**Air-driven swing-arm clamp for welding fixtures, 50 mm class**

**Who and why**
- Line builders and body-shop maintenance teams clamp sheet metal with it. They buy through distributors and swap a failed unit during a shift.
- It must arrive clean, bolt to their existing pattern and set up without dismantling.

**Performance**
- Air 0.4 to 0.8 MPa; opens or closes in 1 s with 1.5 kg of tooling.
- Clamping torque 160 N m at 0.5 MPa; holding torque 800 N m.
- Stays clamped if air fails; can then be freed by hand with a mallet.
- Opens 135°, adjustable down to 15° from outside.
- Signals "closed" and "open", with visible lamps, beside welding current.
- Spatter and dust; no relubrication.

**Limits**
- Body at most 55 mm thick, shaft and arm excepted; 370 mm long without the arm; 4 kg complete.

**Interfaces, from the shaft axis ("below" runs along the body, "behind" is away from the closed arm's tip)**
- Each broad side, 12 deep: M10 at 55 below/60 behind and 100/10; 10 H7 at 55/10 and 100/60. Key slot 12 H7, 3.5 deep, starting 71.5 below.
- Front and rear seats: 93 apart, the front one 13 ahead of the shaft, 55 long from 36.5 below. Each has four M8 on 30 × 32 and two 8 H7 between.
- Shaft: 19 mm squares at both ends, 68 over all.
- Centre arm: pad face offset 15; 9 mm holes at 90 and 120, 6 H7 at 105 and 135.
- Air G1/4 to ISO 1179-1; four-pin M8 plug, 10 to 30 V DC.

**Business**
- 6,000 a year; making cost at most €180, list price about €450.
- The maker mills, turns, grinds, presses, welds and assembles. Regular suppliers cover castings, forgings, sintered parts, cut sheet, special fasteners, extrusions, plastics, rubber, springs, heat treatment, plating and electronics.

# The design

**1. Holding without air decides the mechanism**

The arm must hold 800 N m with no air. On a 28 mm crank that is 800/0.028 = 28.6 kN. A 50 mm piston gives only about 1.6 kN at 0.8 MPa, so trapped air cannot hold it. A rod lock would have to grip against the full 28.6 kN.

I choose a toggle: piston rod, clevis, 30 mm link and crank. The rod's line lies 30 mm beside the shaft. When the arm is closed, the link stands square to the rod and 0.5 mm past dead centre. A load that tries to open the arm then pushes the link further onto its stop, with 28.6 kN × 0.5/30 = 0.48 kN.

The ratio also suits clamping. At 0.5 MPa and without friction, the shaft gets 149 N m at 1° from closed and 211 N m at 0.5°. The 160 N m therefore exists only in the last degree, and friction decides how much of it arrives.

The weakest drive is at the open end, where the piston moves 12.6 mm per radian. At 0.4 MPa the opening force is 701 N, which gives 8.8 N m. The tooling needs 1.5 × 9.81 × 0.1125 = 1.7 N m, plus the arm's own weight.

**2. A 55 mm body decides the bore's shape**

A round 50 mm bore with 3 mm walls is already 56 mm thick, before caps and tie rods. An oval bore of 62 × 36 has 1,954 mm², practically the same area, and gives 977 N at 0.5 MPa. Its barrel is 42 thick and its caps 44. The oval also keeps the piston from turning, which the angle setting uses.

The barrel is extruded 6061-T6. Its section costs one die and then sawing, facing and hard anodising, where a milled oval bore would cost machine time on every unit. This follows from the €180 aim.

**3. The 28.6 kN stays out of the rod**

If the rod's bush took the link's side thrust, the rod would bend. Instead, the clevis pin carries a 26 mm roller on each side, and each runs on a hardened strip in the head.

- **Rollers:** 14.3 kN each. The 28 needles of 2 × 11.8 have an estimated static rating of 25 kN.
- **Clevis pin, 16 mm, 100Cr6:** 14.3 kN × 10 mm over 400 mm³ gives about 360 MPa in bending.
- **Crank pin, 12 mm:** 28.6 kN over two sections of 112 mm² gives 127 MPa in shear.
- **Shaft:** each 19 mm square takes 400 N m, about 280 MPa in torsion. That needs a yield strength near 490 MPa, so it is hardened 42CrMo4, forged in one piece with its crank.
- **Arm:** the tooling load is 800/0.1125 = 7.1 kN. Each cheek is about 8.4 × 24 where the straight part begins, 54.5 mm from the load, and sees about 240 MPa. It is cast 42CrMo4 at 28 HRC.

While the link pulls, the rollers run on shorter return strips for the arm's first 11°. Two hardened 5 mm pins stop the rollers in the locked position.

**4. A head that opens like a book**

The head splits along the rod's axis, so one shell can be filled from above. Two milled blocks of 178 × 110 × 24 would weigh 2.5 kg, about twice the finished shells. At 6,000 a year, gravity die casting in A356 is the cheaper route, and it accepts the T6 treatment that the strip seats need. The shells are mirror images as cast and share most of their milling.

The dowels stand 170 mm apart. The upper shell takes one of them in a slot pointing at the other, so any two shells pair without reaming together.

**5. Setting 15° to 135° from behind**

The stroke is 76.5 mm for 135° and 21.0 mm for 15°, so the setting needs 55.5 mm. A stop screw through the rear cap would stand out by that travel: 332 mm from button to rear cap, plus 55, makes 387 mm, over the limit.

Instead, a 5 mm key through the rear plug's hole turns the rod, whose M10 × 1 thread winds out of the clevis. The rod turns inside the piston. A disc spring clamps the two with 1,630 N, more than the 1,402 N of opening force at 0.8 MPa, and its friction keeps the setting. A left-hand M6 screw in the rod's tip ends the travel. The clevis's drag on its head tightens it.

**6. Cushion only where the arm is fast**

At 76.5 mm/s of piston speed, the arm reaches 6 rad/s at the open end, and the tooling moves at 0.68 m/s. Near closing, the toggle slows the arm by itself. So only opening is cushioned: over about the last 6 mm, the rod's nut enters a seal and the air leaves through a 0.5 × 0.6 slit. Two TPU bumpers take the rest. A fixed slit is cheaper than a needle valve, but it cannot be tuned.

**7. Freeing a dead clamp**

A button on the rod's line moves 4 mm under a mallet. It swings a small lever, whose knee pushes the link over dead centre and whose tip carries the clevis about 9.5 mm back. The arm can then be lifted by hand.

**8. Signals beside welding current**

Two weld-immune inductive switches see a steel flag on the clevis, each in its own lane. They sit with the board on a moulded cartridge that slides into the rear seam. Its strip lies 0.2 below the rear seat, so that seat stays usable. A light pipe brings the light of three lamps out behind a window in a steel guard, whose wall shields the connector from spatter on the shaft's side only; the roof stops short of it to let the plug in. Leads lie under moulded teeth, and no cable crosses a moving joint. Air hoses go straight to the caps.

**Making**

- Gravity die cast and milled: shells. Die cast and milled: caps and piston (A380).
- Forged: crank shaft. Investment cast: clevis, arm, arm caps. Extruded: barrel.
- Turned: rod (C45, chromed), rollers, pins, cushion nut, button.
- Cut from plate: link (16MnCr5, case hardened), strips (O1).
- Stamped: lever, flag, guard. Headed from wire: tie rods, end screw.
- Moulded: piston seal, bumpers, cartridge (PA6-GF30), light pipe. Etched and populated: sensor board.
- Bought: bushes, needles, washers, standard seals, springs, screws, dowels, switches, connectors, plugs.

**Assembly and service**

1. Fill the lower shell: dust ring, bush, strips, stop pin, dowels, thrust washer, roller, lever and button.
2. Build the toggle on the bench. The end screw goes into the rod through the clevis's window before the link is fitted.
3. Lower the toggle in. Screw the unit's own cartridge to the lower shell for a moment and trim the flag in its slots: "closed" must be dark 0.5 mm before the stop and lit on it. The cartridge's screw holes leave it 0.25 mm each way, so it is pushed toward the shaft here and again in step 5. Then add the upper roller and close the filled upper shell with three M8 screws.
4. Build the cylinder along the rod: front cap, piston, barrel, rear cap, four tie rods.
5. Fit the cartridge, guard, arm and port plugs. The plugs keep dirt out until installation.

Pins, needles and strips are greased for life. The cartridge comes out after two screws. Whenever it goes back, also after a change of angle, it must be pushed toward the shaft: 0.5 mm further from it, "closed" would come 0.8 mm before the stop, short of dead centre. A new cartridge may signal "closed" at a slightly different place, and the flag can be trimmed only with the upper shell off. Both points stay open: before release the cartridge needs a locating stop without play, and "closed" an adjustment within reach when the head is shut. The model has neither. If the clamp is mounted by its rear seat, it must first come off the fixture.

**Check against the brief**

- Body thickness 55: met, 48 over the pads.
- Length 370: met, 333 over the button and the rear plug.
- Mass 4 kg: met by estimate, about 3.5 kg; to be weighed.
- Opening 135° down to 15°: met by geometry.
- Set-up without dismantling: missed for the "open" signal. After a change of angle that switch is moved along its holes, with the cartridge out. It must move to the rear cap and see the cushion nut, which stops at the same place at every angle. Only about 2 mm of the nut pass the cushion's seal, too little to see, so the nut needs a slim nose and the cap more depth, for which 37 mm of length are free; the switch then has to withstand the air pressure, and its price and its lead's way to the cartridge have to be worked out.
- 1 s each way with 1.5 kg: to be tested with throttles and cushion.
- Air 0.4 to 0.8 MPa: not shown yet. Locking at 0.4 has to be tested, and the stress in the oval barrel's flats at 0.8 calculated.
- 160 N m at 0.5 MPa: to be tested, because friction governs it.
- 800 N m: to be tested. The shells behind the strips are the tightest place, an estimated 160 MPa against 200 MPa proof stress. The clamped joint between arm and squares also needs proving; whether its M6 screws hold against the squares' wedging must be worked out first.
- Holding without air: the over-centre geometry gives it, but 0.5 mm must outlast tolerances and vibration; the tolerances from stop pins to crank pin are still to be summed, and the lock is to be tested. Hand release: to be tested; the lever's tip passes the link's end with under 1 mm.
- Signals and lamps: to be tested in a weld field. The flag's finger is 3.9 mm wide and, reckoned to the middle of the switch's face, signals "closed" 0.3 mm before the stop, which is 0.2 mm past dead centre. A 7 mm finger would signal 3.4 mm before the stop, with the arm down but the toggle not yet locked, and no wait in the controller would reveal a toggle that has stalled there and would let go if the air fails. Whether the switch repeats within the last 0.5 mm, also after a change of cartridge, has to be tested.
- Spatter, dust and life without relubrication: to be tested.
- Mounting pattern, arm, shaft, ports and plug: met as drawn, with M10 and 10 H7 on 45 × 50, seats 93 apart and 55 long, 19 mm squares 68 over all, the pad offset 15 and G1/4 ports; with the guard on, the plug must be a straight one.
- €180 to make, about €450 list: not costed; suppliers' prices and machine times have to be added up before release. The cast shells, extruded barrel, fixed cushion and standard bought parts serve it.

The model that follows still has the "open" switch on the cartridge. That must change before its release.

design.py (build123d, millimetres) builds the pieces and their assembly, and ends with product, the parts list, where each made piece names the folder of its shop programs. Its other words: bodies: what moves as one, the first standing still; joins: how the copies of a body hold; joints: a tree, each at 0 in the pose drawn; after: joints that move first; holds_by: the pair that keeps a setting, or hand, or load; loose: taken away before the rest moves; stops: copies that meet at the end of a range; loops: pins that close a linkage; couples: gears, screws, belts and cables; cables: drawn only; order: each copy with the way it comes from, and how far; show: about six seconds of the product at work; stands: false if it is held, hung or bolted down; mounted: what a wall, door or bench holds; along: threaded on before the wire is fixed; yearly: how many are made in a year; spec: the ratings, loads, sizes and flows of such a product; drives: what moves each axis; tools: tool points with their payload. Part 1 of 2:

FILE: design.py
"""Pneumatic toggle power clamp: 50 mm oval bore, 135 degrees, centre arm with 15 mm offset.

The shaft stands on the z axis, the piston rod runs along x, and the closed arm points to -y.
Pieces of the head are built about the shaft's axis and the shells' seam; those of the cylinder along their own z.
"""
import functools
import math

from build123d import *


# Toggle
MID = 34  # the seam above the floor
ROD_Y = 30  # the rod's line beside the shaft
CRANK = 28
OVER_CENTRE = 0.5  # travel past dead centre, which locks the arm
OPENING, LEAST_OPENING = 135, 15
LINK = math.hypot(ROD_Y, OVER_CENTRE)
PIN_X = CRANK + OVER_CENTRE
STROKE, LEAST_STROKE = [PIN_X - CRANK * math.cos(a) + math.sqrt(LINK**2 - (ROD_Y - CRANK * math.sin(a)) ** 2) for a in map(math.radians, (OPENING, LEAST_OPENING))]
SETTING = round(STROKE - LEAST_STROKE, 1)  # how far the rod winds out of the clevis to cut the opening angle

# Holes
TAPS = {2: (0.4, 1.6), 3: (0.5, 2.5), 4: (0.7, 3.3), 5: (0.8, 4.2), 6: (1, 5), 8: (1.25, 6.8), 10: (1.5, 8.5)}  # pitch, tap drill
MOUTH = 0.4  # lead-in of tapped and reamed holes
REAM_STOCK, REAM_ROOM = 0.2, 0.6
POINT = math.tan(math.radians(20)) / 2  # height of a 140 degree point, per diameter

# Shells, outside
HALF, PAD_Z = 22.5, 24
HEAD_TOP, HEAD_FOOT = 51.5, -126
NOSE_Y, BACK_Y, EAR_X, EAR_Y = -24, 66, -26, 86
FOOT_FRONT, FOOT_REAR = -20, 84.5
SEAT_FRONT, SEAT_REAR = -13, 80  # European 50 mm clamp pattern: seats 93 apart and 55 long
SEAT_TOP, SEAT_FOOT = -36.5, -91.5
PAD_TOP, PAD_FOOT = -46, -110.5
KEY_TOP, KEY_W, KEY_DEPTH = -71.5, 12, 3.5  # key slot 12 H7
FIXING_DEPTH = 12
SIDE_ROWS, SIDE_COLUMNS = (-55, -100), (10, 60)  # M10 and 10 H7 on 50 x 45
SIDE_THREADS = list(zip(SIDE_ROWS, SIDE_COLUMNS[::-1]))
SIDE_DOWELS = list(zip(SIDE_ROWS, SIDE_COLUMNS))
SEAT_THREADS, SEAT_DOWEL, SEAT_Z = (-47.5, -79.5), -63.5, 15  # M8 on 30 x 32, 8 H7 between
SHELL_SCREWS = [(-100, -9.5, 16), (-27, -14, 14.5), (-5.5, 57.5, 14.5)]  # x, y, height of the head's seat
SHELL_THREAD, HEAD_BORE = 17, 14
OPEN_SEAT = SHELL_SCREWS[2]  # this head's seat runs out to the back edge
SCALE_R, SCALE_ARC, SCALE_DEPTH = (20, 38), (32, 188), 0.4
TICK_R, TICK_ZERO, TICK_STEP, TICK_W, TICK_DEPTH = (23, 27.5), 45, 15, 1, 0.3
BADGE_AT, BADGE = (-117.5, 33), (5.5, 15.5)
BOSS_D, BOSS_Z = 37, 23.7
SHELL_DRAFT, FACE_STOCK, SIDE_STOCK, EDGE_R, FLOOR_R = 2, 1, 2, 1.2, 1.5

# Shells, inside
SHELL_DOWELS, DOWEL_D, DOWEL_L = [(40, 55), (-117, -11)], 6, 16
DOWEL_DEPTH = DOWEL_L / 2 + 0.5
DOWEL_SLOT = 0.8  # the upper shell takes the foot's dowel in a slot, so much longer than wide, that points at the other: any two shells pair
DOWEL_LINE = math.degrees(math.atan2(SHELL_DOWELS[0][1] - SHELL_DOWELS[1][1], SHELL_DOWELS[0][0] - SHELL_DOWELS[1][0]))
FOOT_WALL, SLOT_FOOT, END_WALL = -123.3, -122, 47.5  # inside of the foot, end of the sensor slot, inside of the wall at the button
ROOMS = [  # height of the floor, corners (x, y, radius)
    (6.5, [(FOOT_WALL, 1, 3), (-89, 1, 3), (-89, -6, 3), (-39, -6, 4), (-31, 4, 4), (-31, 74, 4), (FOOT_WALL, 74, 3)]),
    (11, [(-74, 18, 3), (-40, 18, 5), (-40, -3, 4), (-19, -3, 5), (-19, -18.5, 3), (41, -18.5, 10), (41, 35, 5), (35.5, 40.5, 2.5), (35.5, 47.5, 3),
          (-16, 47.5, 5), (-16, 59, 3), (-42, 59, 3), (-42, 51, 4), (-74, 51, 3)]),
    (17, [(-121.4, 19, 3), (-90, 19, 5), (-90, 8, 3), (-70.5, 8, 3), (-70.5, 22.5, 3), (-57, 22.5, 2.5), (-53, 20, 2.5), (39, 20, 5), (39, 40, 5), (-53, 40, 2.5),
          (-57, 37.5, 2.5), (-70.5, 37.5, 3), (-70.5, 61, 3), (-90, 61, 3), (-90, 51.5, 5), (-121.4, 51.5, 3)]),
    (18, [(-37, 0, 3), (-22, 0, 3), (-22, 14.5, 3), (-37, 14.5, 3)]),
    (8, [(5, 54.5, 3), (32, 54.5, 3), (32, 61.5, 3), (5, 61.5, 3)]),
]
THRUST_Z, THRUST_D, THRUST_RING, THRUST_RIM = 10.6, 37, 32, 0.5  # the washer lies in a recess, which centres it
BUSH_D, BUSH_L, DUST_BORE, DUST_Z, LIP_D = 28, 10, 27.5, 22.7, 25.4
GROOVE_X, GROOVE_Z, GROOVE_R, GROOVE_END = (-62.5, 42), 18.8, 4.5, 11  # the rollers' groove; the width of its flat ends
SLOT_Z = 6.3  # half the sensor slot
PILOT_D, PILOT_L, PILOT_BORE_L = 27, 3.5, 6.5
WIRE_ROOM = (11, 18, 16)  # in the upper shell, behind the connector: width, height over the seam, depth

# Crank shaft, link, pins and rollers
SHAFT_D, SHAFT_PLAY = 25, 0.04
SQUARE, SQUARE_Z, SHAFT_Z, SQUARE_EDGE = 19, 23.9, 34, 0.8  # 19 square ends, 68 over all
HUB_D, WEB_D, WEB_Z, CRANK_EYE = 25, 28, 9.5, 20.5
FORK_Z = 4.1  # half the gap of both forks
LINK_W, LINK_T = 23, 8
CRANK_PIN, CLEVIS_PIN = 12, 16  # the bores that run on them
PIN_PLAY, PIN_PRESS, PIN_EDGE, CLEVIS_PIN_L = 0.03, 0.04, 0.6, 37.2
CRANK_SEAT, LINK_SEAT = [d - PIN_PLAY - PIN_PRESS for d in (CRANK_PIN, CLEVIS_PIN)]  # one pin is pressed into the crank, the other into the link
NEEDLE_D, NEEDLE_L = 2, 11.8  # 28 in each roller: a static rating of 25 kN, against 14.3 kN at the holding torque
ROLLER_D, ROLLER_W, ROLLER_Z, ROLLER_EDGE, ROLLER_LIP = 26, 12.6, 6.1, 0.4, (16.5, 0.7)  # the lip keeps the needles off the shell: bore, thickness
ROLLER_BORE = CLEVIS_PIN + 2 * NEEDLE_D

# Hardened strips on both sides of each roller. Each has a post that meets its twin at the seam, so that neither can leave its seat.
TRACK_Y, RETURN_Y = ROD_Y + ROLLER_D / 2, ROD_Y - ROLLER_D / 2 - 0.1  # their running faces
TRACK_T, TRACK_X, TRACK_POST = 5.5, -63, 5  # thickness, where it begins, where its post begins
RETURN_T, RETURN_X, RETURN_POST = 4.5, 10.5, 40.5  # it takes the link's pull over the arm's first 11 degrees
STRIP_H, STRIP_GAP, STRIP_R, STRIP_PRESS, STRIP_LEAD, RETURN_NOSE = 8, 0.2, 2.5, 0.03, 0.4, 1.4
SEAT_R, SEAT_LIPS = 2.1, (-57, 36.5)  # beyond these the seat grips both flanks
STRIP_END = END_WALL - SEAT_R - 0.1
STOP_D, STOP_L, STOP_Z = 5, 12, 18.2  # the pins that the rollers meet when the toggle is locked; the depth of their holes
STOP_HOLE = 4.98  # reamed under size, a P7 press fit for the m6 pin of ISO 8734; nothing else holds the pin
STOP_X = PIN_X + (ROLLER_D + STOP_D) / 2

# Manual release: the lever's knee pushes the link over dead centre, then its tip carries it on
BUTTON_BORE, BUTTON_D, BUTTON_HEAD, BUTTON_HEAD_T, BUTTON_TRAVEL = 8, 7.8, 12, 1.8, 4
BUTTON_FOOT, BUTTON_FOOT_T, BUTTON_ROOM = 9.2, 1.8, (12.4, 5)  # its pocket: width, depth
BUTTON_X = END_WALL - BUTTON_FOOT_T
BUTTON_NECK = (BUTTON_FOOT_T, HEAD_TOP + BUTTON_TRAVEL - BUTTON_X)
LEVER_AT, LEVER_T, LEVER_PIN, LEVER_PIN_L, LEVER_ROOM_X, POCKET_CORNER = (44, 39.5), 3, 3, 12, 39.3, 1.6
LEVER = [(3.1, 3.1, 3), (-3.1, 3.1, 3), (-3.8, -9, 10), (-2.5, -19.7, 1.6), (1.4, -19.7, 1.6), (1.7, -7.3, 3), (0.2, -4.6, 1.5), (3.1, -2.4, 2)]  # about its pin; swung out, its tip stays clear of the link's crank end
LEVER_ROOM_Z = LEVER_T / 2 + 0.2
LEVER_PIN_PLAY = 0.1  # in the upper shell, so that the dowels alone locate it
LEVER_SWING, RELEASED = 29, 10  # at the edge of its pocket: the lever's angle, and how far the clevis has gone back; the button drives it to 9.5

# Clevis and flag, about the clevis pin
CLEVIS_W, CLEVIS_Z, CLEVIS_ROOT, CHEEK_END = 20, 6, -12.5, -14
WINDOW_W, WINDOW_END = 13.5, -11.7  # the rod's tip and its end screw turn in it
SLEEVE_D, SLEEVE_END, SLEEVE_THREAD = 19, -79.5, 9
LUG_X, LUG_L, LUG_Y, LUG_Z = -72, 17, 17.3, (-3.7, 3.3)
FLAG_T, FLAG_R, FLAG_NEAR, FLAG_BACK = 1.2, 0.6, 10.1, -73.1  # it passes 0.8 over the switches
FLAG_FINGER, FLAG_BLADE = (3.9, 34.5), (12, 25.5)  # width and reach: the finger is for the closed switch, the blade for the open one
FLAG_SCREWS, FLAG_HOLE, FLAG_TRIM = [(LUG_X + 4.5, 13.7), (LUG_X + 12.5, 13.7)], 3.4, 0.6  # slotted, to trim where the closed signal comes
WAX_STOCK = 0.8

# Cylinder
BORE_W, BORE_H, BARREL_WALL, BARREL_L, BARREL_LEAD = 62, 36, 3, 104.5, 0.8  # the area of a 50 mm bore
CAP_W, CAP_H, CAP_R, FRONT_CAP_T, REAR_CAP_T = 78, 44, 3, 21, 23
CAP_DRAFT, POCKET_DRAFT, POCKET_R, DIE_STOCK = 0.8, 2, 0.7, 0.5
CAP_WALL, CAP_FLOOR, CAP_RIB, CORNER_BOSS, FRONT_BOSS, REAR_BOSS = 2.5, 4, 2.6, 13, 28, 26
SPIGOT_L, SPIGOT_PLAY, SPIGOT_WALL = 5, 0.05, 4.5
RING_CORD, RING_DEPTH, RING_W, RING_Z = 2.5, 1.85, 3.2, 0.6  # O-ring groove of the spigots: 25% squeeze, 14% where the barrel's flats bulge at 0.8 MPa
PORT_D, PORT_PITCH, PORT_DRILL, PORT_THREAD, PORT_DEPTH, PORT_FACE = 13.16, 1.337, 11.8, 12.5, 15, (20, 0.6)  # G1/4 with its spot face, to ISO 1179-1
PORT_Z = 11.5  # from a cap's outer face: a 19 mm hexagon turns clear of the head
PORT_BOSS, PORT_CORE, AIR_X, AIR_D = 18, 10.8, 22.5, 5
FRONT_PORT_END, REAR_PORT_END = 14.5, 10.5  # where the cored ports end
SAVER_X, SAVER_Y, SAVER_D = 28, 9.8, 3.4  # cored holes beside the port's boss
TIE_Y, TIE_Z, TIE_HOLE, TIE_SEAT, TIE_SEAT_D, TIE_THREAD = 33.5, 16, 6.6, 6.5, 9, 14
TIE_L, TIE_WIRE, TIE_HEAD, TIE_HEAD_H, TIE_ROLLED, TIE_KEY, TIE_SOCKET = 154, 5.4, 8.5, 6, 16, 5, 3.5
TIE_RODS = [(a * TIE_Y, b * TIE_Z) for a in (1, -1) for b in (1, -1)]
GUIDE_D, GUIDE_L, GUIDE_SEAT, GLAND_D, GLAND_L, GLAND_LIP = 22, 12, 15, 20, 4, 17
PLUG_D, PLUG_PITCH, PLUG_DRILL, PLUG_L, PLUG_HEAD, PLUG_FACE, PLUG_RING = 14, 1.5, 12.5, 12, 19, (20, 1.5), (17.8, 1.2)  # DIN 908
BARREL_X = HEAD_FOOT - FRONT_CAP_T
REAR_X = BARREL_X - BARREL_L - REAR_CAP_T

# Air cushion: over the last 6 mm of opening the rod's nut shuts the rear cap's bore, and the air leaves by a slit in the nut
CUSHION_BORE, CUSHION_FOOT = 18, 11  # heights are from the cap's outer face
CUSHION_BOSS, CUSHION_AIR = (25, 25), (6, 14.2)  # the boss round that bore, and its air way from the port: diameter, height
CUSHION_SEAL, CUSHION_GROOVE = (22, 5), 18.3  # the one-way seal, and where its groove begins
NUT_D, NUT_THREAD, NUT_KEY, NUT_SOCKET, NUT_LEAD, BLEED = 16, 7.5, 10, 4, (0.6, 1.6), (0.5, 0.6)  # the slit: width, depth
NUT_L = NUT_THREAD + NUT_SOCKET
BUMPER_D, BUMPER_BORE, BUMPER_H, BUMPER_PEG_H, BUMPER_X = 12.4, 4.2, 6, 4, 19.1  # 1 mm higher than the spigot; 0.8 MPa squeezes them by 0.7
BUMPERS = [(BUMPER_X, 0, REAR_CAP_T), (-BUMPER_X, 0, REAR_CAP_T)]

# Piston and rod
PISTON_L, PISTON_GAP, PISTON_EDGE = 15.5, 0.3, 0.5
SEAL_GROOVE, BAND_GROOVE = (2, 3.6, 2.9), (7.7, 5.8, 1.5)  # from the front face, width, depth below the bore
SEAL = [(0, 1.3), (0.9, 1.3), (1.5, 0.9), (2.9, 1.75), (3.45, 1.1), (2.3, 0.2)]  # half its section, from the groove's floor: the air presses each lip on the bore
PISTON_HUB, PISTON_WALL, PISTON_FLOOR = 18.5, 5, 3.5
DISC, DISC_FITTED = (23, 12.2, 1.25), 1.55  # 1.85 high when free: its 1630 N clamp the piston against the 1400 N of opening, and brake the rod with 2 N m
JOURNAL_L = PISTON_L + DISC_FITTED
PISTON_X = REAR_X + REAR_CAP_T + BUMPER_H + PISTON_L + STROKE  # its front face, closed
ROD_D, ROD_PLAY, JOURNAL_D, ROD_THREAD, ROD_PITCH = 16, 0.07, 12, 10, 1
ROD_L = round(PIN_X + SLEEVE_END - PISTON_X, 1)
ROD_GROOVE = (9.6, 2, 2.5)  # O-ring groove: diameter, width, from the shoulder
THREAD_L = SLEEVE_THREAD + SETTING
ROD_TIP = ROD_L + THREAD_L
THREAD_RELIEF, ROD_KEY, ROD_SOCKET, ROD_DRILLED = (8.5, 2), 5, 5.5, 7
ROD_BACK = -JOURNAL_L - NUT_THREAD

# End screw in the rod's tip: its head meets the sleeve all round at the least opening. M6 left-hand, so that the sleeve's drag tightens it
END_D, END_L, END_SHANK, END_NECK, END_ROOT = 6, 10, 5.35, 1.5, 0.3
END_HEAD, END_HEAD_H, END_EDGE, END_KEY, END_SOCKET = 12, 2.75, 0.4, 3, 2
END_PITCH, END_DRILL = TAPS[END_D]
END_TAPPED, CENTRE_D, CENTRE_ANGLE = 12, END_D + 2 * MOUTH, 60  # its hole, whose mouth is also the rod's centre
CENTRE_DEPTH = CENTRE_D / 2 / math.tan(math.radians(CENTRE_ANGLE / 2))

# Arm and its caps; u runs along the cheeks at 45 degrees, v across them
ARM_LEAN, CHEEK_W, CHEEK_Z, CHEEK_SEAT, SEAT_U, CHEEK_IN = 45, 47, 34, 24, 28, 25
ARM_OFFSET, ARM_PAD_H, ARM_PAD_W, ARM_REACH = 15, 28, 20, 144
BEAM_X, BEAM_R, BAR_Y, BAR_Z = (16.5, 40.5), 20, (-80, -95), 30.5
TAPER_Y = -50  # from here on the cheeks grow thinner
REST_Y = (-23, -29)  # the small rest on the back of each cheek
ARM_BOLTS, ARM_DOWELS = (-90, -120), (-105, -135)  # 9 mm and 6 H7, each pair 30 apart
ARM_SCREW_V, ARM_THREAD, V_ROOT, ARM_EDGE = 18, 12, 1, 1.2
CAP_BACK, CAP_SEAT, CAP_MIDDLE, CAP_GAP, CAP_T = 21, 13.5, 24, 3, 10
WASHER_T = 1.6

# Sensor cartridge; it and the guard keep clear of the rear seat
FLANGE_X, FLANGE_T, FLANGE_Z = (-124, SEAT_FOOT - 0.3), 4, 22
GUARD_SCREW_X, GUARD_SCREW_Z, GUARD_THREAD = -95.8, 15.5, 12
RAIL_X, RAIL_Z, RAIL_BACK, RAIL_FRONT = (SLOT_FOOT + 0.3, SEAT_TOP - 0.3), 6.1, (77.5, 79.8), 48
WEB_TOP, WEB_T, RAIL_DRAFT = -2, 2.3, 0.6
WEB_ROOT = 1  # radius on both sides of the web, where it meets the strip; the board ends at its foot
TUNNEL_X, TUNNEL_TOP, RAIL_WALL = (-119.7, -100.7), 85.5, 2  # the room behind the flange
SWITCH, SWITCH_AT, SWITCH_HOLES = (16, 8, 4.7), ((-45, 61), (-113, 52)), (2, 6)  # places: closed, open; holes from its middle
HOLE_PITCH, HOLE_COUNT = 4, 16
LEAD_D, LEAD_Z = 1.6, 1.1
TEETH_X, TOOTH_W, TOOTH_Y, TOOTH_Z = (-87, -72.5, -57.5), 2, 59, (-0.2, 1.6)  # they hold the leads down on the web, under the flag's path
SENSOR_X = -111  # the line of the connector, the lamps and the guard's window
BOARD_T = 1.6
BOARD = [(-118, 66, 1), (-60, 66, 1), (-60, 76.5, 1), (-105.5, 76.5, 1), (-105.5, 84.9, 1), (-116.5, 84.9, 1), (-116.5, 76.5, 0.5), (-118, 76.5, 0.5)]
SOCKET_X, SOCKET_Y, SOCKET_MOUTH, SUPPLY_SOCKET_Y, SUPPLY_SOCKET_H = (-65.5, -79.5), 71.7, 4.6, 71.3, 7.3
M8_Z, M8_HOLE, M8_HEX, M8_COLLAR, M8_BACK, M8_NOSE = 13.6, 8.1, 10, 2, 9, 7.5  # M8 x 1 to IEC 61076-2-104, at the guard's open side
LED_X, LED_Y = [SENSOR_X + 3.1 * k for k in (-1, 0, 1)], 83.7
PIPE_T, PIPE_Y, PIPE_Z, PIPE_PLAY = 1.5, 85, 0.2, 0.1  # the light pipe, from the lamps to behind the guard's window
PIPE_BAR_Z, GATE_ROOM = -5.7, (0.8, 2.4)  # its tie bar; the notch in the flange that clears the gate's stub at the bar's end: depth, width

# Guard
GUARD_T, GUARD_R, GUARD_X, GUARD_TOP, GUARD_Z, GUARD_CUT, GUARD_END = 1.2, 1, (FLANGE_X[1], -100.5, -122.5), 108, 21.5, 8, 89
GUARD_WINDOW, GUARD_WINDOW_AT = (9, 12, 1.5), (SENSOR_X, -11.5)
GUARD_SLOT_Y, GUARD_SLOT_Z, GUARD_SLOT_W = (93.5, 102), (3, -15), 1.4
FLANGE_Y = FOOT_REAR + FLANGE_T


# ---------------------------------------------------------------- sketches and cutters

def outline(corners, plane=Plane.XY):
    """A face through corners (x, y) or (x, y, radius)."""
    points = [c[:2] for c in corners]
    area = sum(a[0] * b[1] - a[1] * b[0] for a, b in zip(points, points[1:] + points[:1]))
    with BuildSketch() as sketch:
        Polygon(*(points if area > 0 else points[::-1]), align=None)
        for x, y, *radius in corners:
            if any(radius):
                fillet(sketch.vertices().sort_by_distance((x, y, 0))[0], radius[0])
    return plane * sketch.sketch


def box_corners(xs, ys, radius=0):
    return [(xs[0], ys[0], radius), (xs[1], ys[0], radius), (xs[1], ys[1], radius), (xs[0], ys[1], radius)]


def both_sides(half):
    """Corners (a, b, radius) and their mirror images in b."""
    return half + [(a, -b, *r) for a, b, *r in half[::-1]]


def oval(grow, z=0):
    """The bore's outline, grown all round."""
    with BuildSketch(Plane.XY.offset(z)) as sketch:
        SlotOverall(BORE_W + 2 * grow, BORE_H + 2 * grow)
    return sketch.sketch


def turned(*profile):
    """A solid about Z through (diameter, z)."""
    with BuildPart() as part:
        revolve(outline([(d / 2, z) for d, z in profile], Plane.XZ), Axis.Z)
    return part.part


def drafted(sketch, height, angle, radius=0):
    """An extrusion that narrows by the draft angle as it leaves its sketch; radius rounds its far edges."""
    with BuildPart() as part:
        for face in sketch.faces():
            plane = Plane(face.center(), z_dir=face.normal_at() * math.copysign(1, height))
            with BuildPart(mode=Mode.PRIVATE) as prism:
                extrude(face, height)
                draft(prism.faces().filter_by(Axis(plane.origin, plane.z_dir), reverse=True), plane, angle)
                if radius:
                    fillet(prism.faces().sort_by(Axis(plane.origin, plane.z_dir))[-1].edges(), radius)
            add(prism.part)
    return part.part


def drill_depth(pitch, depth):
    return round(depth + 1.6 * pitch, 1)


def blind(d, depth, drill, drilled):
    """A blind hole down from z = 0: lead-in, finished length, what is left of the drilling."""
    return turned((0, 1), (d + 2 * MOUTH, 1), (d + 2 * MOUTH, 0), (d, -MOUTH), (d, -depth), (drill, -depth), (drill, -drilled), (0, -drilled - POINT * drill))


def tapped(d, depth):
    pitch, drill = TAPS[d]
    return blind(d, depth, drill, drill_depth(pitch, depth))


def ream_drill(d):
    """The stock drill that goes before a reamer."""
    return round(d - REAM_STOCK, 1)


def reamed(d, depth):
    return blind(d, depth, ream_drill(d), depth + REAM_ROOM)


def eye(d, half):
    """A through hole from z = -half to half, with a lead-in at each end."""
    return turned(*both_sides([(0, half), (d + 2 * MOUTH, half), (d, half - MOUTH)]))


def facing(at, way):
    return Plane(at, z_dir=way).location


def on_cheek(u, v):
    """x and y of a point along and across the arm's cheeks."""
    a = math.radians(ARM_LEAN)
    return u * math.cos(a) + v * math.sin(a), v * math.cos(a) - u * math.sin(a)


def polar(radius, degrees):
    return radius * math.cos(math.radians(degrees)), radius * math.sin(math.radians(degrees))


# ---------------------------------------------------------------- head

def shell_corners():
    s = SIDE_STOCK
    return [(HEAD_FOOT - s, FOOT_FRONT, 2.7), (SEAT_FOOT + s, FOOT_FRONT, 2.7), (SEAT_FOOT + s, SEAT_FRONT - s, 2), (SEAT_TOP - s, SEAT_FRONT - s, 2),
            (SEAT_TOP - s, NOSE_Y, 2.7), (HEAD_TOP, NOSE_Y, 16), (HEAD_TOP, BACK_Y, 18), (EAR_X, BACK_Y, 13), (EAR_X, EAR_Y, 5), (SEAT_TOP - s, EAR_Y, 2.7),
            (SEAT_TOP - s, SEAT_REAR + s, 1.2), (SEAT_FOOT + s, SEAT_REAR + s, 1.2), (SEAT_FOOT + s, FOOT_REAR + s, 2.7), (HEAD_FOOT - s, FOOT_REAR + s, 2.7)]


@functools.cache
def shell_casting():
    """The upper shell as cast, with its stock; the lower one is its mirror image."""
    joint = Plane.XY.offset(-FACE_STOCK)
    pad_top, thrust_top = PAD_Z + FACE_STOCK, THRUST_Z - THRUST_RIM - FACE_STOCK
    with BuildPart() as pad:
        add(drafted(outline(shell_corners(), joint), pad_top + FACE_STOCK, SHELL_DRAFT))
        extrude(outline([(PAD_FOOT - 2.5, PAD_Z - 5), (PAD_TOP + 2.5, PAD_Z - 5), (PAD_TOP - 1, PAD_Z + 2), (PAD_FOOT + 1, PAD_Z + 2)], Plane.XZ), 100, both=True, mode=Mode.INTERSECT)
    with BuildSketch(Plane.XY.offset(HALF - SCALE_DEPTH)) as scale_field:
        Circle(SCALE_R[1])
        Circle(SCALE_R[0], mode=Mode.SUBTRACT)
        Polygon((0, 0), *[polar(90, a) for a in (SCALE_ARC[0], sum(SCALE_ARC) / 2, SCALE_ARC[1])], align=None, mode=Mode.INTERSECT)
        fillet(scale_field.vertices(), 3)
    with BuildPart() as shell:
        add(drafted(outline(shell_corners(), joint), HALF + FACE_STOCK, SHELL_DRAFT))
        fillet(shell.faces().sort_by(Axis.Z)[-1].edges(), EDGE_R)
        add(pad.part)
        add(turned((0, HALF - 1), (BOSS_D + 1, HALF - 1), (BOSS_D, BOSS_Z + FACE_STOCK), (0, BOSS_Z + FACE_STOCK)))
        extrude(scale_field.sketch, 1, mode=Mode.SUBTRACT)
        with BuildSketch(Plane.XY.offset(HALF - SCALE_DEPTH)):
            with Locations(BADGE_AT):
                Ellipse(*BADGE)
        extrude(amount=1, mode=Mode.SUBTRACT)
        for floor, corners in ROOMS:
            add(drafted(outline(corners, joint), floor + FACE_STOCK, SHELL_DRAFT, FLOOR_R), mode=Mode.SUBTRACT)
        add(turned((0, thrust_top), (THRUST_D - 1, thrust_top), (THRUST_D, THRUST_Z + 1), (0, THRUST_Z + 1)))
        add(turned((0, 0), (BUSH_D - 1, 0), (LIP_D - 2, PAD_Z + 1), (0, PAD_Z + 1)), mode=Mode.SUBTRACT)  # cored for the bush
    return shell.part


def groove_corners():
    """Its corners are cut off at 45 degrees, which leaves the lips that grip the strips."""
    (back, front), low, high = GROOVE_X, RETURN_Y, TRACK_Y + TRACK_T - 0.2
    near, far = ROD_Y - GROOVE_END / 2, ROD_Y + GROOVE_END / 2
    corners = [(front + low - near, low), (front, near), (front, far), (front + far - high, high), (back + high - far, high), (back, far), (back, near), (back + near - low, low)]
    return [(x, y, GROOVE_R) for x, y in corners]


def track_seat_corners():
    (first, last), start, back, inside = SEAT_LIPS, TRACK_X - SEAT_R - 0.1, TRACK_Y + TRACK_T, TRACK_Y - 5
    return [(END_WALL, back, SEAT_R), (start, back, SEAT_R), (start, TRACK_Y, SEAT_R), (first, TRACK_Y, 0), (first, inside, SEAT_R), (last, inside, SEAT_R), (last, TRACK_Y, 0), (END_WALL, TRACK_Y, SEAT_R)]


def return_seat_corners():
    last, start, back, inside = SEAT_LIPS[1], RETURN_X - 0.1, RETURN_Y - RETURN_T, RETURN_Y + 5
    return [(start, back, SEAT_R), (END_WALL, back, SEAT_R), (END_WALL, RETURN_Y, SEAT_R), (last, RETURN_Y, 0), (last, inside, SEAT_R), (start, inside, SEAT_R)]


def release_pockets():
    """For the lever and for the button's foot: corners, depth."""
    xs, (wide, deep) = (LEVER_ROOM_X, END_WALL), BUTTON_ROOM
    return [(box_corners(xs, (RETURN_Y - RETURN_T / 2, TRACK_Y + TRACK_T / 2), POCKET_CORNER), LEVER_ROOM_Z), (box_corners(xs, (ROD_Y - wide / 2, ROD_Y + wide / 2), POCKET_CORNER), deep)]


def pin_holes(play=0):
    """For the stop pin and the lever's pin, in the floors of those pockets: place, diameter, floor, depth from the seam. play: round the lever's pin."""
    return [((STOP_X, ROD_Y), STOP_HOLE, BUTTON_ROOM[1], STOP_Z), (LEVER_AT, LEVER_PIN + play, LEVER_ROOM_Z, LEVER_PIN_L / 2 + 0.3)]


def sensor_slot_corners():
    return box_corners((SLOT_FOOT, SEAT_TOP), (64, 95), 4.5)


def wire_room_corners():
    """In x and z."""
    wide, high, _ = WIRE_ROOM
    return box_corners((SENSOR_X - wide / 2, SENSOR_X + wide / 2), (-2, high), 4.2)


def tick_angles():
    return range(TICK_ZERO, TICK_ZERO + OPENING + 1, TICK_STEP)


@functools.cache
def shell_machined():
    """What both shells share."""
    with BuildPart() as shell:
        add(shell_casting())
        # joint face, pad, foot, seats and key slot
        extrude(outline(box_corners((HEAD_FOOT, 60), (-30, FOOT_REAR + 5))), PAD_Z, mode=Mode.INTERSECT)
        for xs, ys in (((SEAT_FOOT, SEAT_TOP), (-30, SEAT_FRONT)), ((SEAT_FOOT, SEAT_TOP), (SEAT_REAR, 90)), ((-130, SEAT_FOOT + 1), (FOOT_REAR, 90))):
            extrude(outline(box_corners(xs, ys)), 30, both=True, mode=Mode.SUBTRACT)
        extrude(outline(box_corners((KEY_TOP - KEY_W, KEY_TOP), (-30, 90)), Plane.XY.offset(PAD_Z - KEY_DEPTH)), 5, mode=Mode.SUBTRACT)
        # thrust washer's recess, bush seat, dust ring's room, lip and outer boss
        rim = THRUST_Z - THRUST_RIM
        add(turned((0, 0), (THRUST_D - 0.4, 0), (THRUST_D - 0.4, rim), (THRUST_RING + 0.2, rim), (THRUST_RING + 0.2, THRUST_Z), (BUSH_D + 2 * MOUTH, THRUST_Z), (BUSH_D, THRUST_Z + MOUTH),
                   (BUSH_D, THRUST_Z + BUSH_L), (DUST_BORE, THRUST_Z + BUSH_L), (DUST_BORE, DUST_Z), (LIP_D, DUST_Z), (LIP_D, BOSS_Z), (BOSS_D + 3, BOSS_Z), (BOSS_D + 3, 26), (0, 26)), mode=Mode.SUBTRACT)
        # roller groove, seats of the strips, pockets and pin holes of the release, sensor slot
        for corners in (groove_corners(), track_seat_corners(), return_seat_corners()):
            extrude(outline(corners), GROOVE_Z, mode=Mode.SUBTRACT)
        for corners, depth in release_pockets():
            extrude(outline(corners), depth, mode=Mode.SUBTRACT)
        for place, d, floor, depth in pin_holes():
            with Locations(facing((*place, floor), (0, 0, -1))):
                add(reamed(d, depth - floor), mode=Mode.SUBTRACT)
        extrude(outline(sensor_slot_corners()), SLOT_Z, mode=Mode.SUBTRACT)
        # half bores for the button and the front cap's pilot
        with Locations(facing((END_WALL - 1, ROD_Y, 0), (1, 0, 0))):
            add(turned((0, 0), (BUTTON_BORE, 0), (BUTTON_BORE, 10), (0, 10)), mode=Mode.SUBTRACT)
        with Locations(facing((HEAD_FOOT, ROD_Y, 0), (1, 0, 0))):
            add(turned((0, 0), (PILOT_D + 2 * MOUTH, 0), (PILOT_D, MOUTH), (PILOT_D, PILOT_BORE_L), (0, PILOT_BORE_L)), mode=Mode.SUBTRACT)
        with Locations(*[facing((x, y, 0), (0, 0, -1)) for x, y in SHELL_DOWELS]):
            add(reamed(DOWEL_D, DOWEL_DEPTH), mode=Mode.SUBTRACT)
        # fixing holes of the side, the two seats and the foot
        with Locations(*[(x, y, PAD_Z) for x, y in SIDE_THREADS]):
            add(tapped(10, FIXING_DEPTH), mode=Mode.SUBTRACT)
        with Locations(*[(x, y, PAD_Z) for x, y in SIDE_DOWELS]):
            add(reamed(10, FIXING_DEPTH), mode=Mode.SUBTRACT)
        for y, way in ((SEAT_FRONT, -1), (SEAT_REAR, 1)):
            with Locations(*[facing((x, y, SEAT_Z), (0, way, 0)) for x in SEAT_THREADS]):
                add(tapped(8, FIXING_DEPTH), mode=Mode.SUBTRACT)
            with Locations(facing((SEAT_DOWEL, y, SEAT_Z), (0, way, 0))):
                add(reamed(8, FIXING_DEPTH), mode=Mode.SUBTRACT)
        with Locations(facing((GUARD_SCREW_X, FOOT_REAR, GUARD_SCREW_Z), (0, 1, 0))):
            add(tapped(4, GUARD_THREAD), mode=Mode.SUBTRACT)
        with Locations(*[facing((HEAD_FOOT, ROD_Y + y, TIE_Z), (-1, 0, 0)) for y in (TIE_Y, -TIE_Y)]):
            add(tapped(6, TIE_THREAD), mode=Mode.SUBTRACT)
        # ticks of the angle scale
        with BuildSketch(Plane.XY.offset(HALF - SCALE_DEPTH - TICK_DEPTH)):
            with Locations(*[Location(polar(sum(TICK_R) / 2, a), a) for a in tick_angles()]):
                SlotCenterToCenter(TICK_R[1] - TICK_R[0], TICK_W)
        extrude(amount=1, mode=Mode.SUBTRACT)
    return shell.part


def make_upper_shell():
    with BuildPart() as shell:
        add(shell_machined())
        for x, y, seat in SHELL_SCREWS:
            with Locations((x, y, 0)):
                add(turned((0, -1), (9, -1), (9, seat), (HEAD_BORE, seat), (HEAD_BORE, 26), (0, 26)), mode=Mode.SUBTRACT)
        x, y, seat = OPEN_SEAT
        extrude(outline(box_corners((x - HEAD_BORE / 2, x + HEAD_BORE / 2), (y, BACK_Y + 1)), Plane.XY.offset(seat)), HALF, mode=Mode.SUBTRACT)
        extrude(outline(wire_room_corners(), Plane.XZ.offset(-FOOT_REAR)), WIRE_ROOM[2], mode=Mode.SUBTRACT)
        # the slot for the foot's dowel, with its lead-in; play for the lever's pin
        for width, depth, taper in ((DOWEL_D, DOWEL_DEPTH, 0), (DOWEL_D + 2 * MOUTH, MOUTH, 45)):
            with BuildSketch():
                with Locations(SHELL_DOWELS[1]):
                    SlotCenterToCenter(DOWEL_SLOT, width, rotation=DOWEL_LINE)
            extrude(amount=depth, taper=taper, mode=Mode.SUBTRACT)
        place, d, floor, depth = pin_holes(LEVER_PIN_PLAY)[1]
        with Locations(facing((*place, floor), (0, 0, -1))):
            add(reamed(d, depth - floor), mode=Mode.SUBTRACT)
    return shell.part


def make_lower_shell():
    with BuildPart() as shell:
        add(shell_machined())
        mirror(about=Plane.XY, mode=Mode.REPLACE)
        with Locations(*[(x, y, 0) for x, y, _ in SHELL_SCREWS]):
            add(tapped(8, SHELL_THREAD), mode=Mode.SUBTRACT)
    return shell.part


def strip_corners(start, post):
    """Along the rod, and from the seam to the groove's floor."""
    top = GROOVE_Z - STRIP_H
    return [(start, GROOVE_Z), (start, top), (post, top, STRIP_R), (post, STRIP_GAP), (STRIP_END, STRIP_GAP), (STRIP_END, GROOVE_Z)]


def strip(start, post, thick, nose=0):
    """The edge that enters the seat has a lead-in on both flanks; nose bevels the free end."""
    half = (thick + STRIP_PRESS) / 2
    with BuildPart() as part:
        extrude(outline(strip_corners(start, post)), half, both=True)
        extrude(outline(both_sides([(0, half), (GROOVE_Z - STRIP_LEAD, half), (GROOVE_Z, half - STRIP_LEAD)]), Plane.YZ), 100, both=True, mode=Mode.INTERSECT)
        if nose:
            extrude(outline(both_sides([(END_WALL, half), (start + nose, half), (start, half - nose)]), Plane.XZ), 50, both=True, mode=Mode.INTERSECT)
    return part.part


def make_track_strip():
    return strip(TRACK_X, TRACK_POST, TRACK_T)


def make_return_strip():
    return strip(RETURN_X, RETURN_POST, RETURN_T, RETURN_NOSE)


def make_release_lever():
    with BuildPart() as lever:
        extrude(outline(LEVER), LEVER_T / 2, both=True)
        Hole(LEVER_PIN / 2 + 0.05)
    return lever.part


def button_profile():
    a, b = BUTTON_NECK
    end = b + BUTTON_HEAD_T
    return [(2.5, 0), (BUTTON_FOOT, 1), (BUTTON_FOOT, a), (BUTTON_D, a), (BUTTON_D, b), (BUTTON_HEAD, b), (BUTTON_HEAD, end - 0.5), (BUTTON_HEAD - 1, end)]


def make_release_button():
    with BuildPart() as button:
        add(turned((0, 0), *button_profile(), (0, BUTTON_NECK[1] + BUTTON_HEAD_T)))
    return button.part


# ---------------------------------------------------------------- toggle

def crank_web():
    lean = math.degrees(math.acos((WEB_D - CRANK_EYE) / 2 / CRANK))
    (a, b), (c, d) = polar(WEB_D / 2, lean), polar(CRANK_EYE / 2, lean)
    with BuildSketch() as web:
        with BuildLine():
            ThreePointArc((a, b), (-WEB_D / 2, 0), (a, -b))
            Line((a, -b), (CRANK + c, -d))
            ThreePointArc((CRANK + c, -d), (CRANK + CRANK_EYE / 2, 0), (CRANK + c, d))
            Line((CRANK + c, d), (a, b))
        make_face()
    return web.sketch


def make_crank_shaft():
    d = SHAFT_D - SHAFT_PLAY
    with BuildPart() as shaft:
        extrude(crank_web(), WEB_Z, both=True)
        Box(100, 100, 2 * FORK_Z, mode=Mode.SUBTRACT)
        Cylinder(HUB_D / 2, 2 * FORK_Z)
        end = [(d - 2 * SQUARE_EDGE, SHAFT_Z), (d, SHAFT_Z - SQUARE_EDGE)]
        add(turned(*both_sides([(0, SHAFT_Z), *end])))
        with BuildSketch(Plane.XY.offset(SQUARE_Z), Plane.XY.offset(-SHAFT_Z)):
            Circle(SHAFT_D)
            Rectangle(SQUARE, SQUARE, mode=Mode.SUBTRACT)
        extrude(amount=SHAFT_Z - SQUARE_Z, mode=Mode.SUBTRACT)
        with Locations((CRANK, 0, 0)):
            add(eye(CRANK_SEAT, WEB_Z), mode=Mode.SUBTRACT)
    return shaft.part


def link_eyes():
    """Place and bore, at the crank and at the clevis."""
    return [((-LINK / 2, 0), CRANK_PIN), ((LINK / 2, 0), LINK_SEAT)]


def make_link():
    with BuildPart() as link:
        with BuildSketch():
            SlotCenterToCenter(LINK, LINK_W)
        extrude(amount=LINK_T / 2, both=True)
        for place, bore in link_eyes():
            with Locations(place):
                add(eye(bore, LINK_T / 2), mode=Mode.SUBTRACT)
    return link.part


def pin(bore, length):
    with BuildPart() as part:
        Cylinder((bore - PIN_PLAY) / 2, length)
        chamfer(part.edges().filter_by(GeomType.CIRCLE), PIN_EDGE)
    return part.part


def make_crank_pin():
    return pin(CRANK_PIN, 2 * WEB_Z)


def make_clevis_pin():
    return pin(CLEVIS_PIN, CLEVIS_PIN_L)


def make_roller():
    """z = 0 is its open end, which faces the clevis."""
    (lip_d, lip_t), e = ROLLER_LIP, ROLLER_EDGE
    with BuildPart() as roller:
        add(turned((ROLLER_BORE + 2 * e, 0), (ROLLER_D - 2 * e, 0), (ROLLER_D, e), (ROLLER_D, ROLLER_W - e), (ROLLER_D - 2 * e, ROLLER_W),
                   (lip_d, ROLLER_W), (lip_d, ROLLER_W - lip_t), (ROLLER_BORE, ROLLER_W - lip_t), (ROLLER_BORE, e)))
    return roller.part


@functools.cache
def clevis_casting():
    s, half = WAX_STOCK, CLEVIS_W / 2
    with BuildPart() as clevis:
        with BuildSketch():
            Circle(LINK_W / 2)
            add(outline(box_corners((LUG_X, 0), (-half, half))))
        extrude(amount=CLEVIS_Z + s, both=True)
        with BuildSketch(Plane.YZ.offset(SLEEVE_END - s)):
            Circle(SLEEVE_D / 2)
        extrude(amount=SLEEVE_THREAD + s)
        extrude(outline([(LUG_X, 0), (LUG_X + LUG_L, 0), (LUG_X + LUG_L, LUG_Y, 2), (LUG_X, LUG_Y, 2)], Plane.XY.offset(LUG_Z[0])), LUG_Z[1] - LUG_Z[0] + s)
        extrude(outline(box_corners((SLEEVE_END + SLEEVE_THREAD, WINDOW_END), (-WINDOW_W / 2, WINDOW_W / 2), 0.7)), 20, both=True, mode=Mode.SUBTRACT)
    return clevis.part


def make_clevis():
    with BuildPart() as clevis:
        add(clevis_casting())
        # sleeve's end, cheeks, fork and the flag's seat
        extrude(outline(box_corners((SLEEVE_END, 30), (-30, 30))), 20, both=True, mode=Mode.INTERSECT)
        for z in (CLEVIS_Z, -CLEVIS_Z - 2):
            extrude(outline(box_corners((CHEEK_END, 30), (-20, 20)), Plane.XY.offset(z)), 2, mode=Mode.SUBTRACT)
        extrude(outline(box_corners((CLEVIS_ROOT, 30), (-20, 20))), FORK_Z, both=True, mode=Mode.SUBTRACT)
        extrude(outline(box_corners((LUG_X - 1, LUG_X + LUG_L + 1), (CLEVIS_W / 2, 30)), Plane.XY.offset(LUG_Z[1])), 2, mode=Mode.SUBTRACT)
        add(eye(CLEVIS_PIN, CLEVIS_Z), mode=Mode.SUBTRACT)
        # M10 x 1 for the rod, M3 for the flag
        with Locations(facing((SLEEVE_END, 0, 0), (1, 0, 0))):
            add(turned((0, 0), (ROD_THREAD + 2 * MOUTH, 0), (ROD_THREAD, MOUTH), (ROD_THREAD, SLEEVE_THREAD), (0, SLEEVE_THREAD)), mode=Mode.SUBTRACT)
        with Locations(*FLAG_SCREWS):
            Cylinder(1.5, 12, mode=Mode.SUBTRACT)
    return clevis.part


def flag_corners():
    (finger_w, finger_y), (blade_w, blade_y), front = FLAG_FINGER, FLAG_BLADE, LUG_X + LUG_L
    corners = [(LUG_X, FLAG_NEAR), (front, FLAG_NEAR), (front, LUG_Y), (FLAG_BACK + blade_w, LUG_Y), (FLAG_BACK + blade_w, blade_y),
               (FLAG_BACK + finger_w, blade_y), (FLAG_BACK + finger_w, finger_y), (FLAG_BACK, finger_y), (FLAG_BACK, LUG_Y + 2), (LUG_X, LUG_Y)]
    return [(x, y, FLAG_R) for x, y in corners]


def make_flag():
    """Its underside lies on the clevis's lug."""
    with BuildPart() as flag:
        with BuildSketch():
            add(outline(flag_corners()))
            with Locations(*FLAG_SCREWS):
                SlotCenterToCenter(2 * FLAG_TRIM, FLAG_HOLE, mode=Mode.SUBTRACT)
        extrude(amount=FLAG_T)
    return flag.part


# ---------------------------------------------------------------- cylinder: X is its wide way, the ports lie on +X

def cap_pockets(boss):
    """The six pockets between a cap's ribs, from -X to +X."""
    slant = math.degrees(math.atan2(TIE_Z, TIE_Y))
    with BuildSketch() as pockets:
        Rectangle(CAP_W - 2 * CAP_WALL, CAP_H - 2 * CAP_WALL)
        Circle(boss / 2, mode=Mode.SUBTRACT)
        for angle in (slant, -slant, 90):
            Rectangle(2 * CAP_W, CAP_RIB, rotation=angle, mode=Mode.SUBTRACT)
        with Locations(*TIE_RODS):
            Circle(CORNER_BOSS / 2, mode=Mode.SUBTRACT)
        offset(amount=-1.4)
        offset(amount=1.4)
    return pockets.faces().sort_by(Axis.X)

def cap_casting(thick, boss, port_end, stock):
    """What both caps share as cast: z = 0 is the outer face, and +z points into the barrel. stock: on the outer face."""
    outer = Plane.XY.offset(-stock)
    face = thick + DIE_STOCK
    with BuildPart() as port_boss:
        with BuildSketch(Plane.YZ):
            with Locations((0, PORT_Z)):
                Circle(PORT_BOSS / 2)
        extrude(amount=CAP_W / 2)
    *deep, shallow = cap_pockets(boss)
    with BuildPart() as port_pocket:
        extrude(outer * shallow, PORT_Z - PORT_BOSS / 4 + stock, dir=(0, 0, 1), taper=POCKET_DRAFT)
        add(port_boss.part, mode=Mode.SUBTRACT)
    with BuildPart() as cap:
        with BuildSketch(outer):
            RectangleRounded(CAP_W, CAP_H, CAP_R)
        extrude(amount=face + stock, taper=CAP_DRAFT)
        extrude(oval(DIE_STOCK + 0.1, face), SPIGOT_L - DIE_STOCK, taper=1.5)
        add(drafted(oval(-SPIGOT_WALL, thick + SPIGOT_L), -SPIGOT_L, 4, POCKET_R), mode=Mode.SUBTRACT)
        for pocket in deep:
            extrude(outer * pocket, thick - CAP_FLOOR + stock, dir=(0, 0, 1), taper=POCKET_DRAFT, mode=Mode.SUBTRACT)
        fillet([edge for floor in cap.faces().filter_by(Plane.XY).group_by(Axis.Z)[1] for edge in floor.edges()], POCKET_R)
        add(port_pocket.part, mode=Mode.SUBTRACT)
        with Locations((SAVER_X, SAVER_Y), (SAVER_X, -SAVER_Y)):
            add(turned((0, 0), (SAVER_D, 0), (SAVER_D - 1, thick - CAP_FLOOR), (0, thick - CAP_FLOOR)), mode=Mode.SUBTRACT)
        with Locations(*TIE_RODS):
            add(turned((0, -1), (TIE_HOLE - 0.4, -1), (TIE_HOLE - 2, face + 0.1), (0, face + 0.1)), mode=Mode.SUBTRACT)
        with Locations(facing((0, 0, PORT_Z), (1, 0, 0))):
            add(port_core(port_end), mode=Mode.SUBTRACT)
    return cap.part


def port_core(end):
    return turned((0, end), (PORT_CORE - 1.8, end), (PORT_CORE, CAP_W / 2), (PORT_CORE, CAP_W / 2 + 1), (0, CAP_W / 2 + 1))


def cap_machined(casting, thick):
    """Barrel face, spigot with its groove, tie rod holes and port."""
    with BuildPart() as waste:
        extrude(outline(box_corners((-50, 50), (-30, 30)), Plane.XY.offset(thick)), SPIGOT_L + 1)
        extrude(oval(-SPIGOT_PLAY, thick), RING_Z, mode=Mode.SUBTRACT)
        extrude(oval(-RING_DEPTH, thick), SPIGOT_L, mode=Mode.SUBTRACT)
        extrude(oval(-SPIGOT_PLAY, thick + RING_Z + RING_W), SPIGOT_L - RING_Z - RING_W - MOUTH, mode=Mode.SUBTRACT)
        extrude(oval(-SPIGOT_PLAY, thick + SPIGOT_L - MOUTH), MOUTH, taper=45, mode=Mode.SUBTRACT)
    with BuildPart() as cap:
        add(casting)
        add(waste.part, mode=Mode.SUBTRACT)
        with Locations(*TIE_RODS):
            Hole(TIE_HOLE / 2)
        with Locations(facing((CAP_W / 2, 0, PORT_Z), (1, 0, 0))):
            Cylinder(PORT_FACE[0] / 2, 2 * PORT_FACE[1], mode=Mode.SUBTRACT)
        with Locations(facing((CAP_W / 2 - PORT_FACE[1], 0, PORT_Z), (1, 0, 0))):
            add(blind(PORT_D, PORT_THREAD, PORT_DRILL, PORT_DEPTH), mode=Mode.SUBTRACT)
    return cap.part


@functools.cache
def front_cap_casting():
    s, seat = DIE_STOCK, GUIDE_SEAT
    with BuildPart() as cap:
        add(cap_casting(FRONT_CAP_T, FRONT_BOSS, FRONT_PORT_END, s))
        add(turned((0, -s), (FRONT_BOSS, -s), (FRONT_BOSS - 0.3, -PILOT_L), (0, -PILOT_L)))
        add(turned((0, -5), (GUIDE_D - 0.8, -5), (GUIDE_D - 2, seat - s), (GLAND_D - 1, seat - s), (GLAND_D - 1.4, seat + GLAND_L - s),
                   (GLAND_LIP - 1, seat + GLAND_L - s), (GLAND_LIP - 1.6, FRONT_CAP_T + 0.1), (0, FRONT_CAP_T + 0.1)), mode=Mode.SUBTRACT)
    return cap.part


def make_front_cap():
    seat, d = GUIDE_SEAT, PILOT_D - 0.05
    with BuildPart() as cap:
        add(cap_machined(front_cap_casting(), FRONT_CAP_T))
        add(turned((d, 0), (d, MOUTH - PILOT_L), (d - 2 * MOUTH, -PILOT_L), (0, -PILOT_L), (0, -6), (120, -6), (120, 0)), mode=Mode.SUBTRACT)
        add(turned((0, -PILOT_L), (GUIDE_D + 2 * MOUTH, -PILOT_L), (GUIDE_D, MOUTH - PILOT_L), (GUIDE_D, seat), (GLAND_D, seat), (GLAND_D, seat + GLAND_L),
                   (GLAND_LIP, seat + GLAND_L), (GLAND_LIP, FRONT_CAP_T + 1), (0, FRONT_CAP_T + 1)), mode=Mode.SUBTRACT)
        with Locations((AIR_X, 0, PORT_Z)):
            Cylinder(AIR_D / 2, FRONT_CAP_T, align=(Align.CENTER, Align.CENTER, Align.MIN), mode=Mode.SUBTRACT)
    return cap.part


@functools.cache
def rear_cap_casting():
    (boss_d, top), foot = CUSHION_BOSS, CUSHION_FOOT + DIE_STOCK
    with BuildPart() as cap:
        add(cap_casting(REAR_CAP_T, REAR_BOSS, REAR_PORT_END, 0))
        add(turned((0, REAR_CAP_T), (boss_d + 0.3, REAR_CAP_T), (boss_d, top), (0, top)))
        with Locations(*BUMPERS):
            add(turned((0, 0), (BUMPER_BORE + 0.4, 0), (BUMPER_BORE + 0.1, BUMPER_PEG_H), (0, BUMPER_PEG_H)))
        add(turned((0, -1), (PLUG_DRILL - 0.6, -1), (PLUG_DRILL - 1.4, foot), (CUSHION_BORE - 1.6, foot), (CUSHION_BORE - 0.7, top + 0.1), (0, top + 0.1)), mode=Mode.SUBTRACT)
    return cap.part


def make_rear_cap():
    (face_d, face_z), (ring_d, ring_h), (seal_d, seal_h), (air_d, air_z) = PLUG_FACE, PLUG_RING, CUSHION_SEAL, CUSHION_AIR
    with BuildPart() as cap:
        add(cap_machined(rear_cap_casting(), REAR_CAP_T))
        # plug's seat and thread; cushion bore, its seal's groove and its air way
        add(turned((0, 0), (face_d, 0), (face_d, face_z), (ring_d, face_z), (ring_d, face_z + ring_h), (PLUG_D, face_z + ring_h), (PLUG_D, CUSHION_FOOT),
                   (CUSHION_BORE, CUSHION_FOOT), (CUSHION_BORE, CUSHION_BOSS[1]), (0, CUSHION_BOSS[1])), mode=Mode.SUBTRACT)
        with Locations((0, 0, CUSHION_GROOVE)):
            Cylinder(seal_d / 2, seal_h + 0.2, align=(Align.CENTER, Align.CENTER, Align.MIN), mode=Mode.SUBTRACT)
        with Locations(facing((0, 0, air_z), (1, 0, 0))):
            Cylinder(air_d / 2, CAP_W / 2, align=(Align.CENTER, Align.CENTER, Align.MIN), mode=Mode.SUBTRACT)
        with Locations(*TIE_RODS):
            Cylinder(TIE_SEAT_D / 2, 2 * TIE_SEAT, mode=Mode.SUBTRACT)
    return cap.part


def make_barrel():
    with BuildPart() as barrel:
        extrude(oval(BARREL_WALL), BARREL_L)
        extrude(oval(0), BARREL_L, mode=Mode.SUBTRACT)
        chamfer([edge for face in barrel.faces().filter_by(Axis.Z) for edge in face.inner_wires()[0].edges()], BARREL_LEAD)
    return barrel.part


def make_tie_rod():
    """M6 rolled on wire of the pitch diameter; z = 0 under the head."""
    start = TIE_ROLLED - TIE_L
    with BuildPart() as rod:
        add(turned((0, -TIE_L), (6, -TIE_L), (6, start), (TIE_WIRE, start), (TIE_WIRE, 0), (TIE_HEAD, 0), (TIE_HEAD, TIE_HEAD_H - 0.5), (TIE_HEAD - 1, TIE_HEAD_H), (0, TIE_HEAD_H)))
        with BuildSketch(Plane.XY.offset(TIE_HEAD_H)):
            RegularPolygon(TIE_KEY / 2, 6, major_radius=False)
        extrude(amount=-TIE_SOCKET, mode=Mode.SUBTRACT)
    return rod.part


@functools.cache
def piston_casting():
    """z = 0 is the front face."""
    s = DIE_STOCK
    with BuildPart() as piston:
        add(drafted(oval(s, s), -PISTON_L - 2 * s, 1.2))
        add(drafted(oval(-PISTON_WALL, s), PISTON_FLOOR - PISTON_L - s, POCKET_DRAFT), mode=Mode.SUBTRACT)
        add(turned((0, s), (PISTON_HUB, s), (PISTON_HUB + 0.9, PISTON_FLOOR - PISTON_L), (0, PISTON_FLOOR - PISTON_L)))
        fillet(piston.faces().filter_by(Plane.XY).sort_by(Axis.Z)[1].edges(), POCKET_R)
        add(turned((0, 1), (JOURNAL_D - 0.6, 1), (JOURNAL_D - 1.8, -PISTON_L - 1), (0, -PISTON_L - 1)), mode=Mode.SUBTRACT)
    return piston.part


def make_piston():
    with BuildPart() as turned_down:
        extrude(oval(-PISTON_GAP, -PISTON_L), PISTON_L)
        chamfer(turned_down.edges().filter_by(Plane.XY), PISTON_EDGE)
        for start, width, depth in (SEAL_GROOVE, BAND_GROOVE):
            extrude(oval(1, -start - width) - oval(-depth, -start - width), width, mode=Mode.SUBTRACT)
    with BuildPart() as piston:
        add(piston_casting())
        add(turned_down.part, mode=Mode.INTERSECT)
        add(turned((0, -20), (JOURNAL_D, -20), (JOURNAL_D, -MOUTH), (JOURNAL_D + 2 * MOUTH, 0), (0, 0)), mode=Mode.SUBTRACT)
    return piston.part


def oval_ring(section, depth):
    """A section (outward, along the rod) swept round a groove's floor, which lies so far below the bore."""
    with BuildPart() as ring:
        sweep(Plane.XZ * Location((BORE_W / 2 - depth, 0)) * section, path=oval(-depth).wire())
    return ring.part


def make_piston_seal():
    return oval_ring(outline(both_sides(SEAL)), SEAL_GROOVE[2])


def make_bumper():
    with BuildPart() as bumper:
        add(turned((BUMPER_BORE, 0), (BUMPER_D, 0), (BUMPER_D, 2), (BUMPER_D - 0.2, BUMPER_H - 0.4), (BUMPER_D - 1, BUMPER_H), (BUMPER_BORE - 0.2, BUMPER_H)))
    return bumper.part


def make_piston_rod():
    """z = 0 is the shoulder that the piston pushes on."""
    d, j = ROD_D - ROD_PLAY, JOURNAL_D - ROD_PLAY
    (ring_d, ring_w, ring_z), (relief_d, relief_w) = ROD_GROOVE, THREAD_RELIEF
    with BuildPart() as rod:
        add(turned((0, ROD_BACK), (ROD_THREAD - 1.6, ROD_BACK), (ROD_THREAD, ROD_BACK + 0.8), (ROD_THREAD, -JOURNAL_L), (j - 0.4, -JOURNAL_L), (j, 0.2 - JOURNAL_L), (j, 0),
                   (d - 2 * MOUTH, 0), (d, 1), (d, ROD_L - MOUTH), (d - 2 * MOUTH, ROD_L), (ROD_THREAD, ROD_L),
                   (ROD_THREAD, ROD_TIP - 0.8), (ROD_THREAD - 1.6, ROD_TIP), (CENTRE_D, ROD_TIP), (0, ROD_TIP - CENTRE_DEPTH)))
        for bottom, z0, z1 in ((relief_d, -JOURNAL_L - relief_w, -JOURNAL_L), (ring_d, -ring_z - ring_w, -ring_z), (relief_d, ROD_L, ROD_L + relief_w)):
            add(turned((bottom, z0), (j + 1, z0), (j + 1, z1), (bottom, z1)), mode=Mode.SUBTRACT)
        with Locations((0, 0, ROD_TIP)):
            add(tapped(END_D, END_TAPPED), mode=Mode.SUBTRACT)
        # the socket by which the opening angle is set
        add(turned((0, ROD_BACK), (ROD_KEY, ROD_BACK), (ROD_KEY, ROD_BACK + ROD_DRILLED), (0, ROD_BACK + ROD_DRILLED + POINT * ROD_KEY)), mode=Mode.SUBTRACT)
        with BuildSketch(Plane.XY.offset(ROD_BACK)):
            RegularPolygon(ROD_KEY / 2 + 0.03, 6, major_radius=False)
        extrude(amount=ROD_SOCKET, mode=Mode.SUBTRACT)
    return rod.part


def make_end_screw():
    """Its thread is rolled on a shank of the pitch diameter; z = 0 under the head."""
    with BuildPart() as screw:
        add(turned((0, -END_L), (END_D - 2 * END_EDGE, -END_L), (END_D, END_EDGE - END_L), (END_D, -END_NECK), (END_SHANK, -END_NECK), (END_SHANK, 0),
                   (END_HEAD, 0), (END_HEAD, END_HEAD_H - END_EDGE), (END_HEAD - 2 * END_EDGE, END_HEAD_H), (0, END_HEAD_H)))
        fillet(screw.edges().filter_by(GeomType.CIRCLE).sort_by_distance((END_SHANK / 2, 0, 0))[0], END_ROOT)
        with BuildSketch(Plane.XY.offset(END_HEAD_H)):
            RegularPolygon(END_KEY / 2 + 0.03, 6, major_radius=False)
        extrude(amount=-END_SOCKET, mode=Mode.SUBTRACT)
    return screw.part
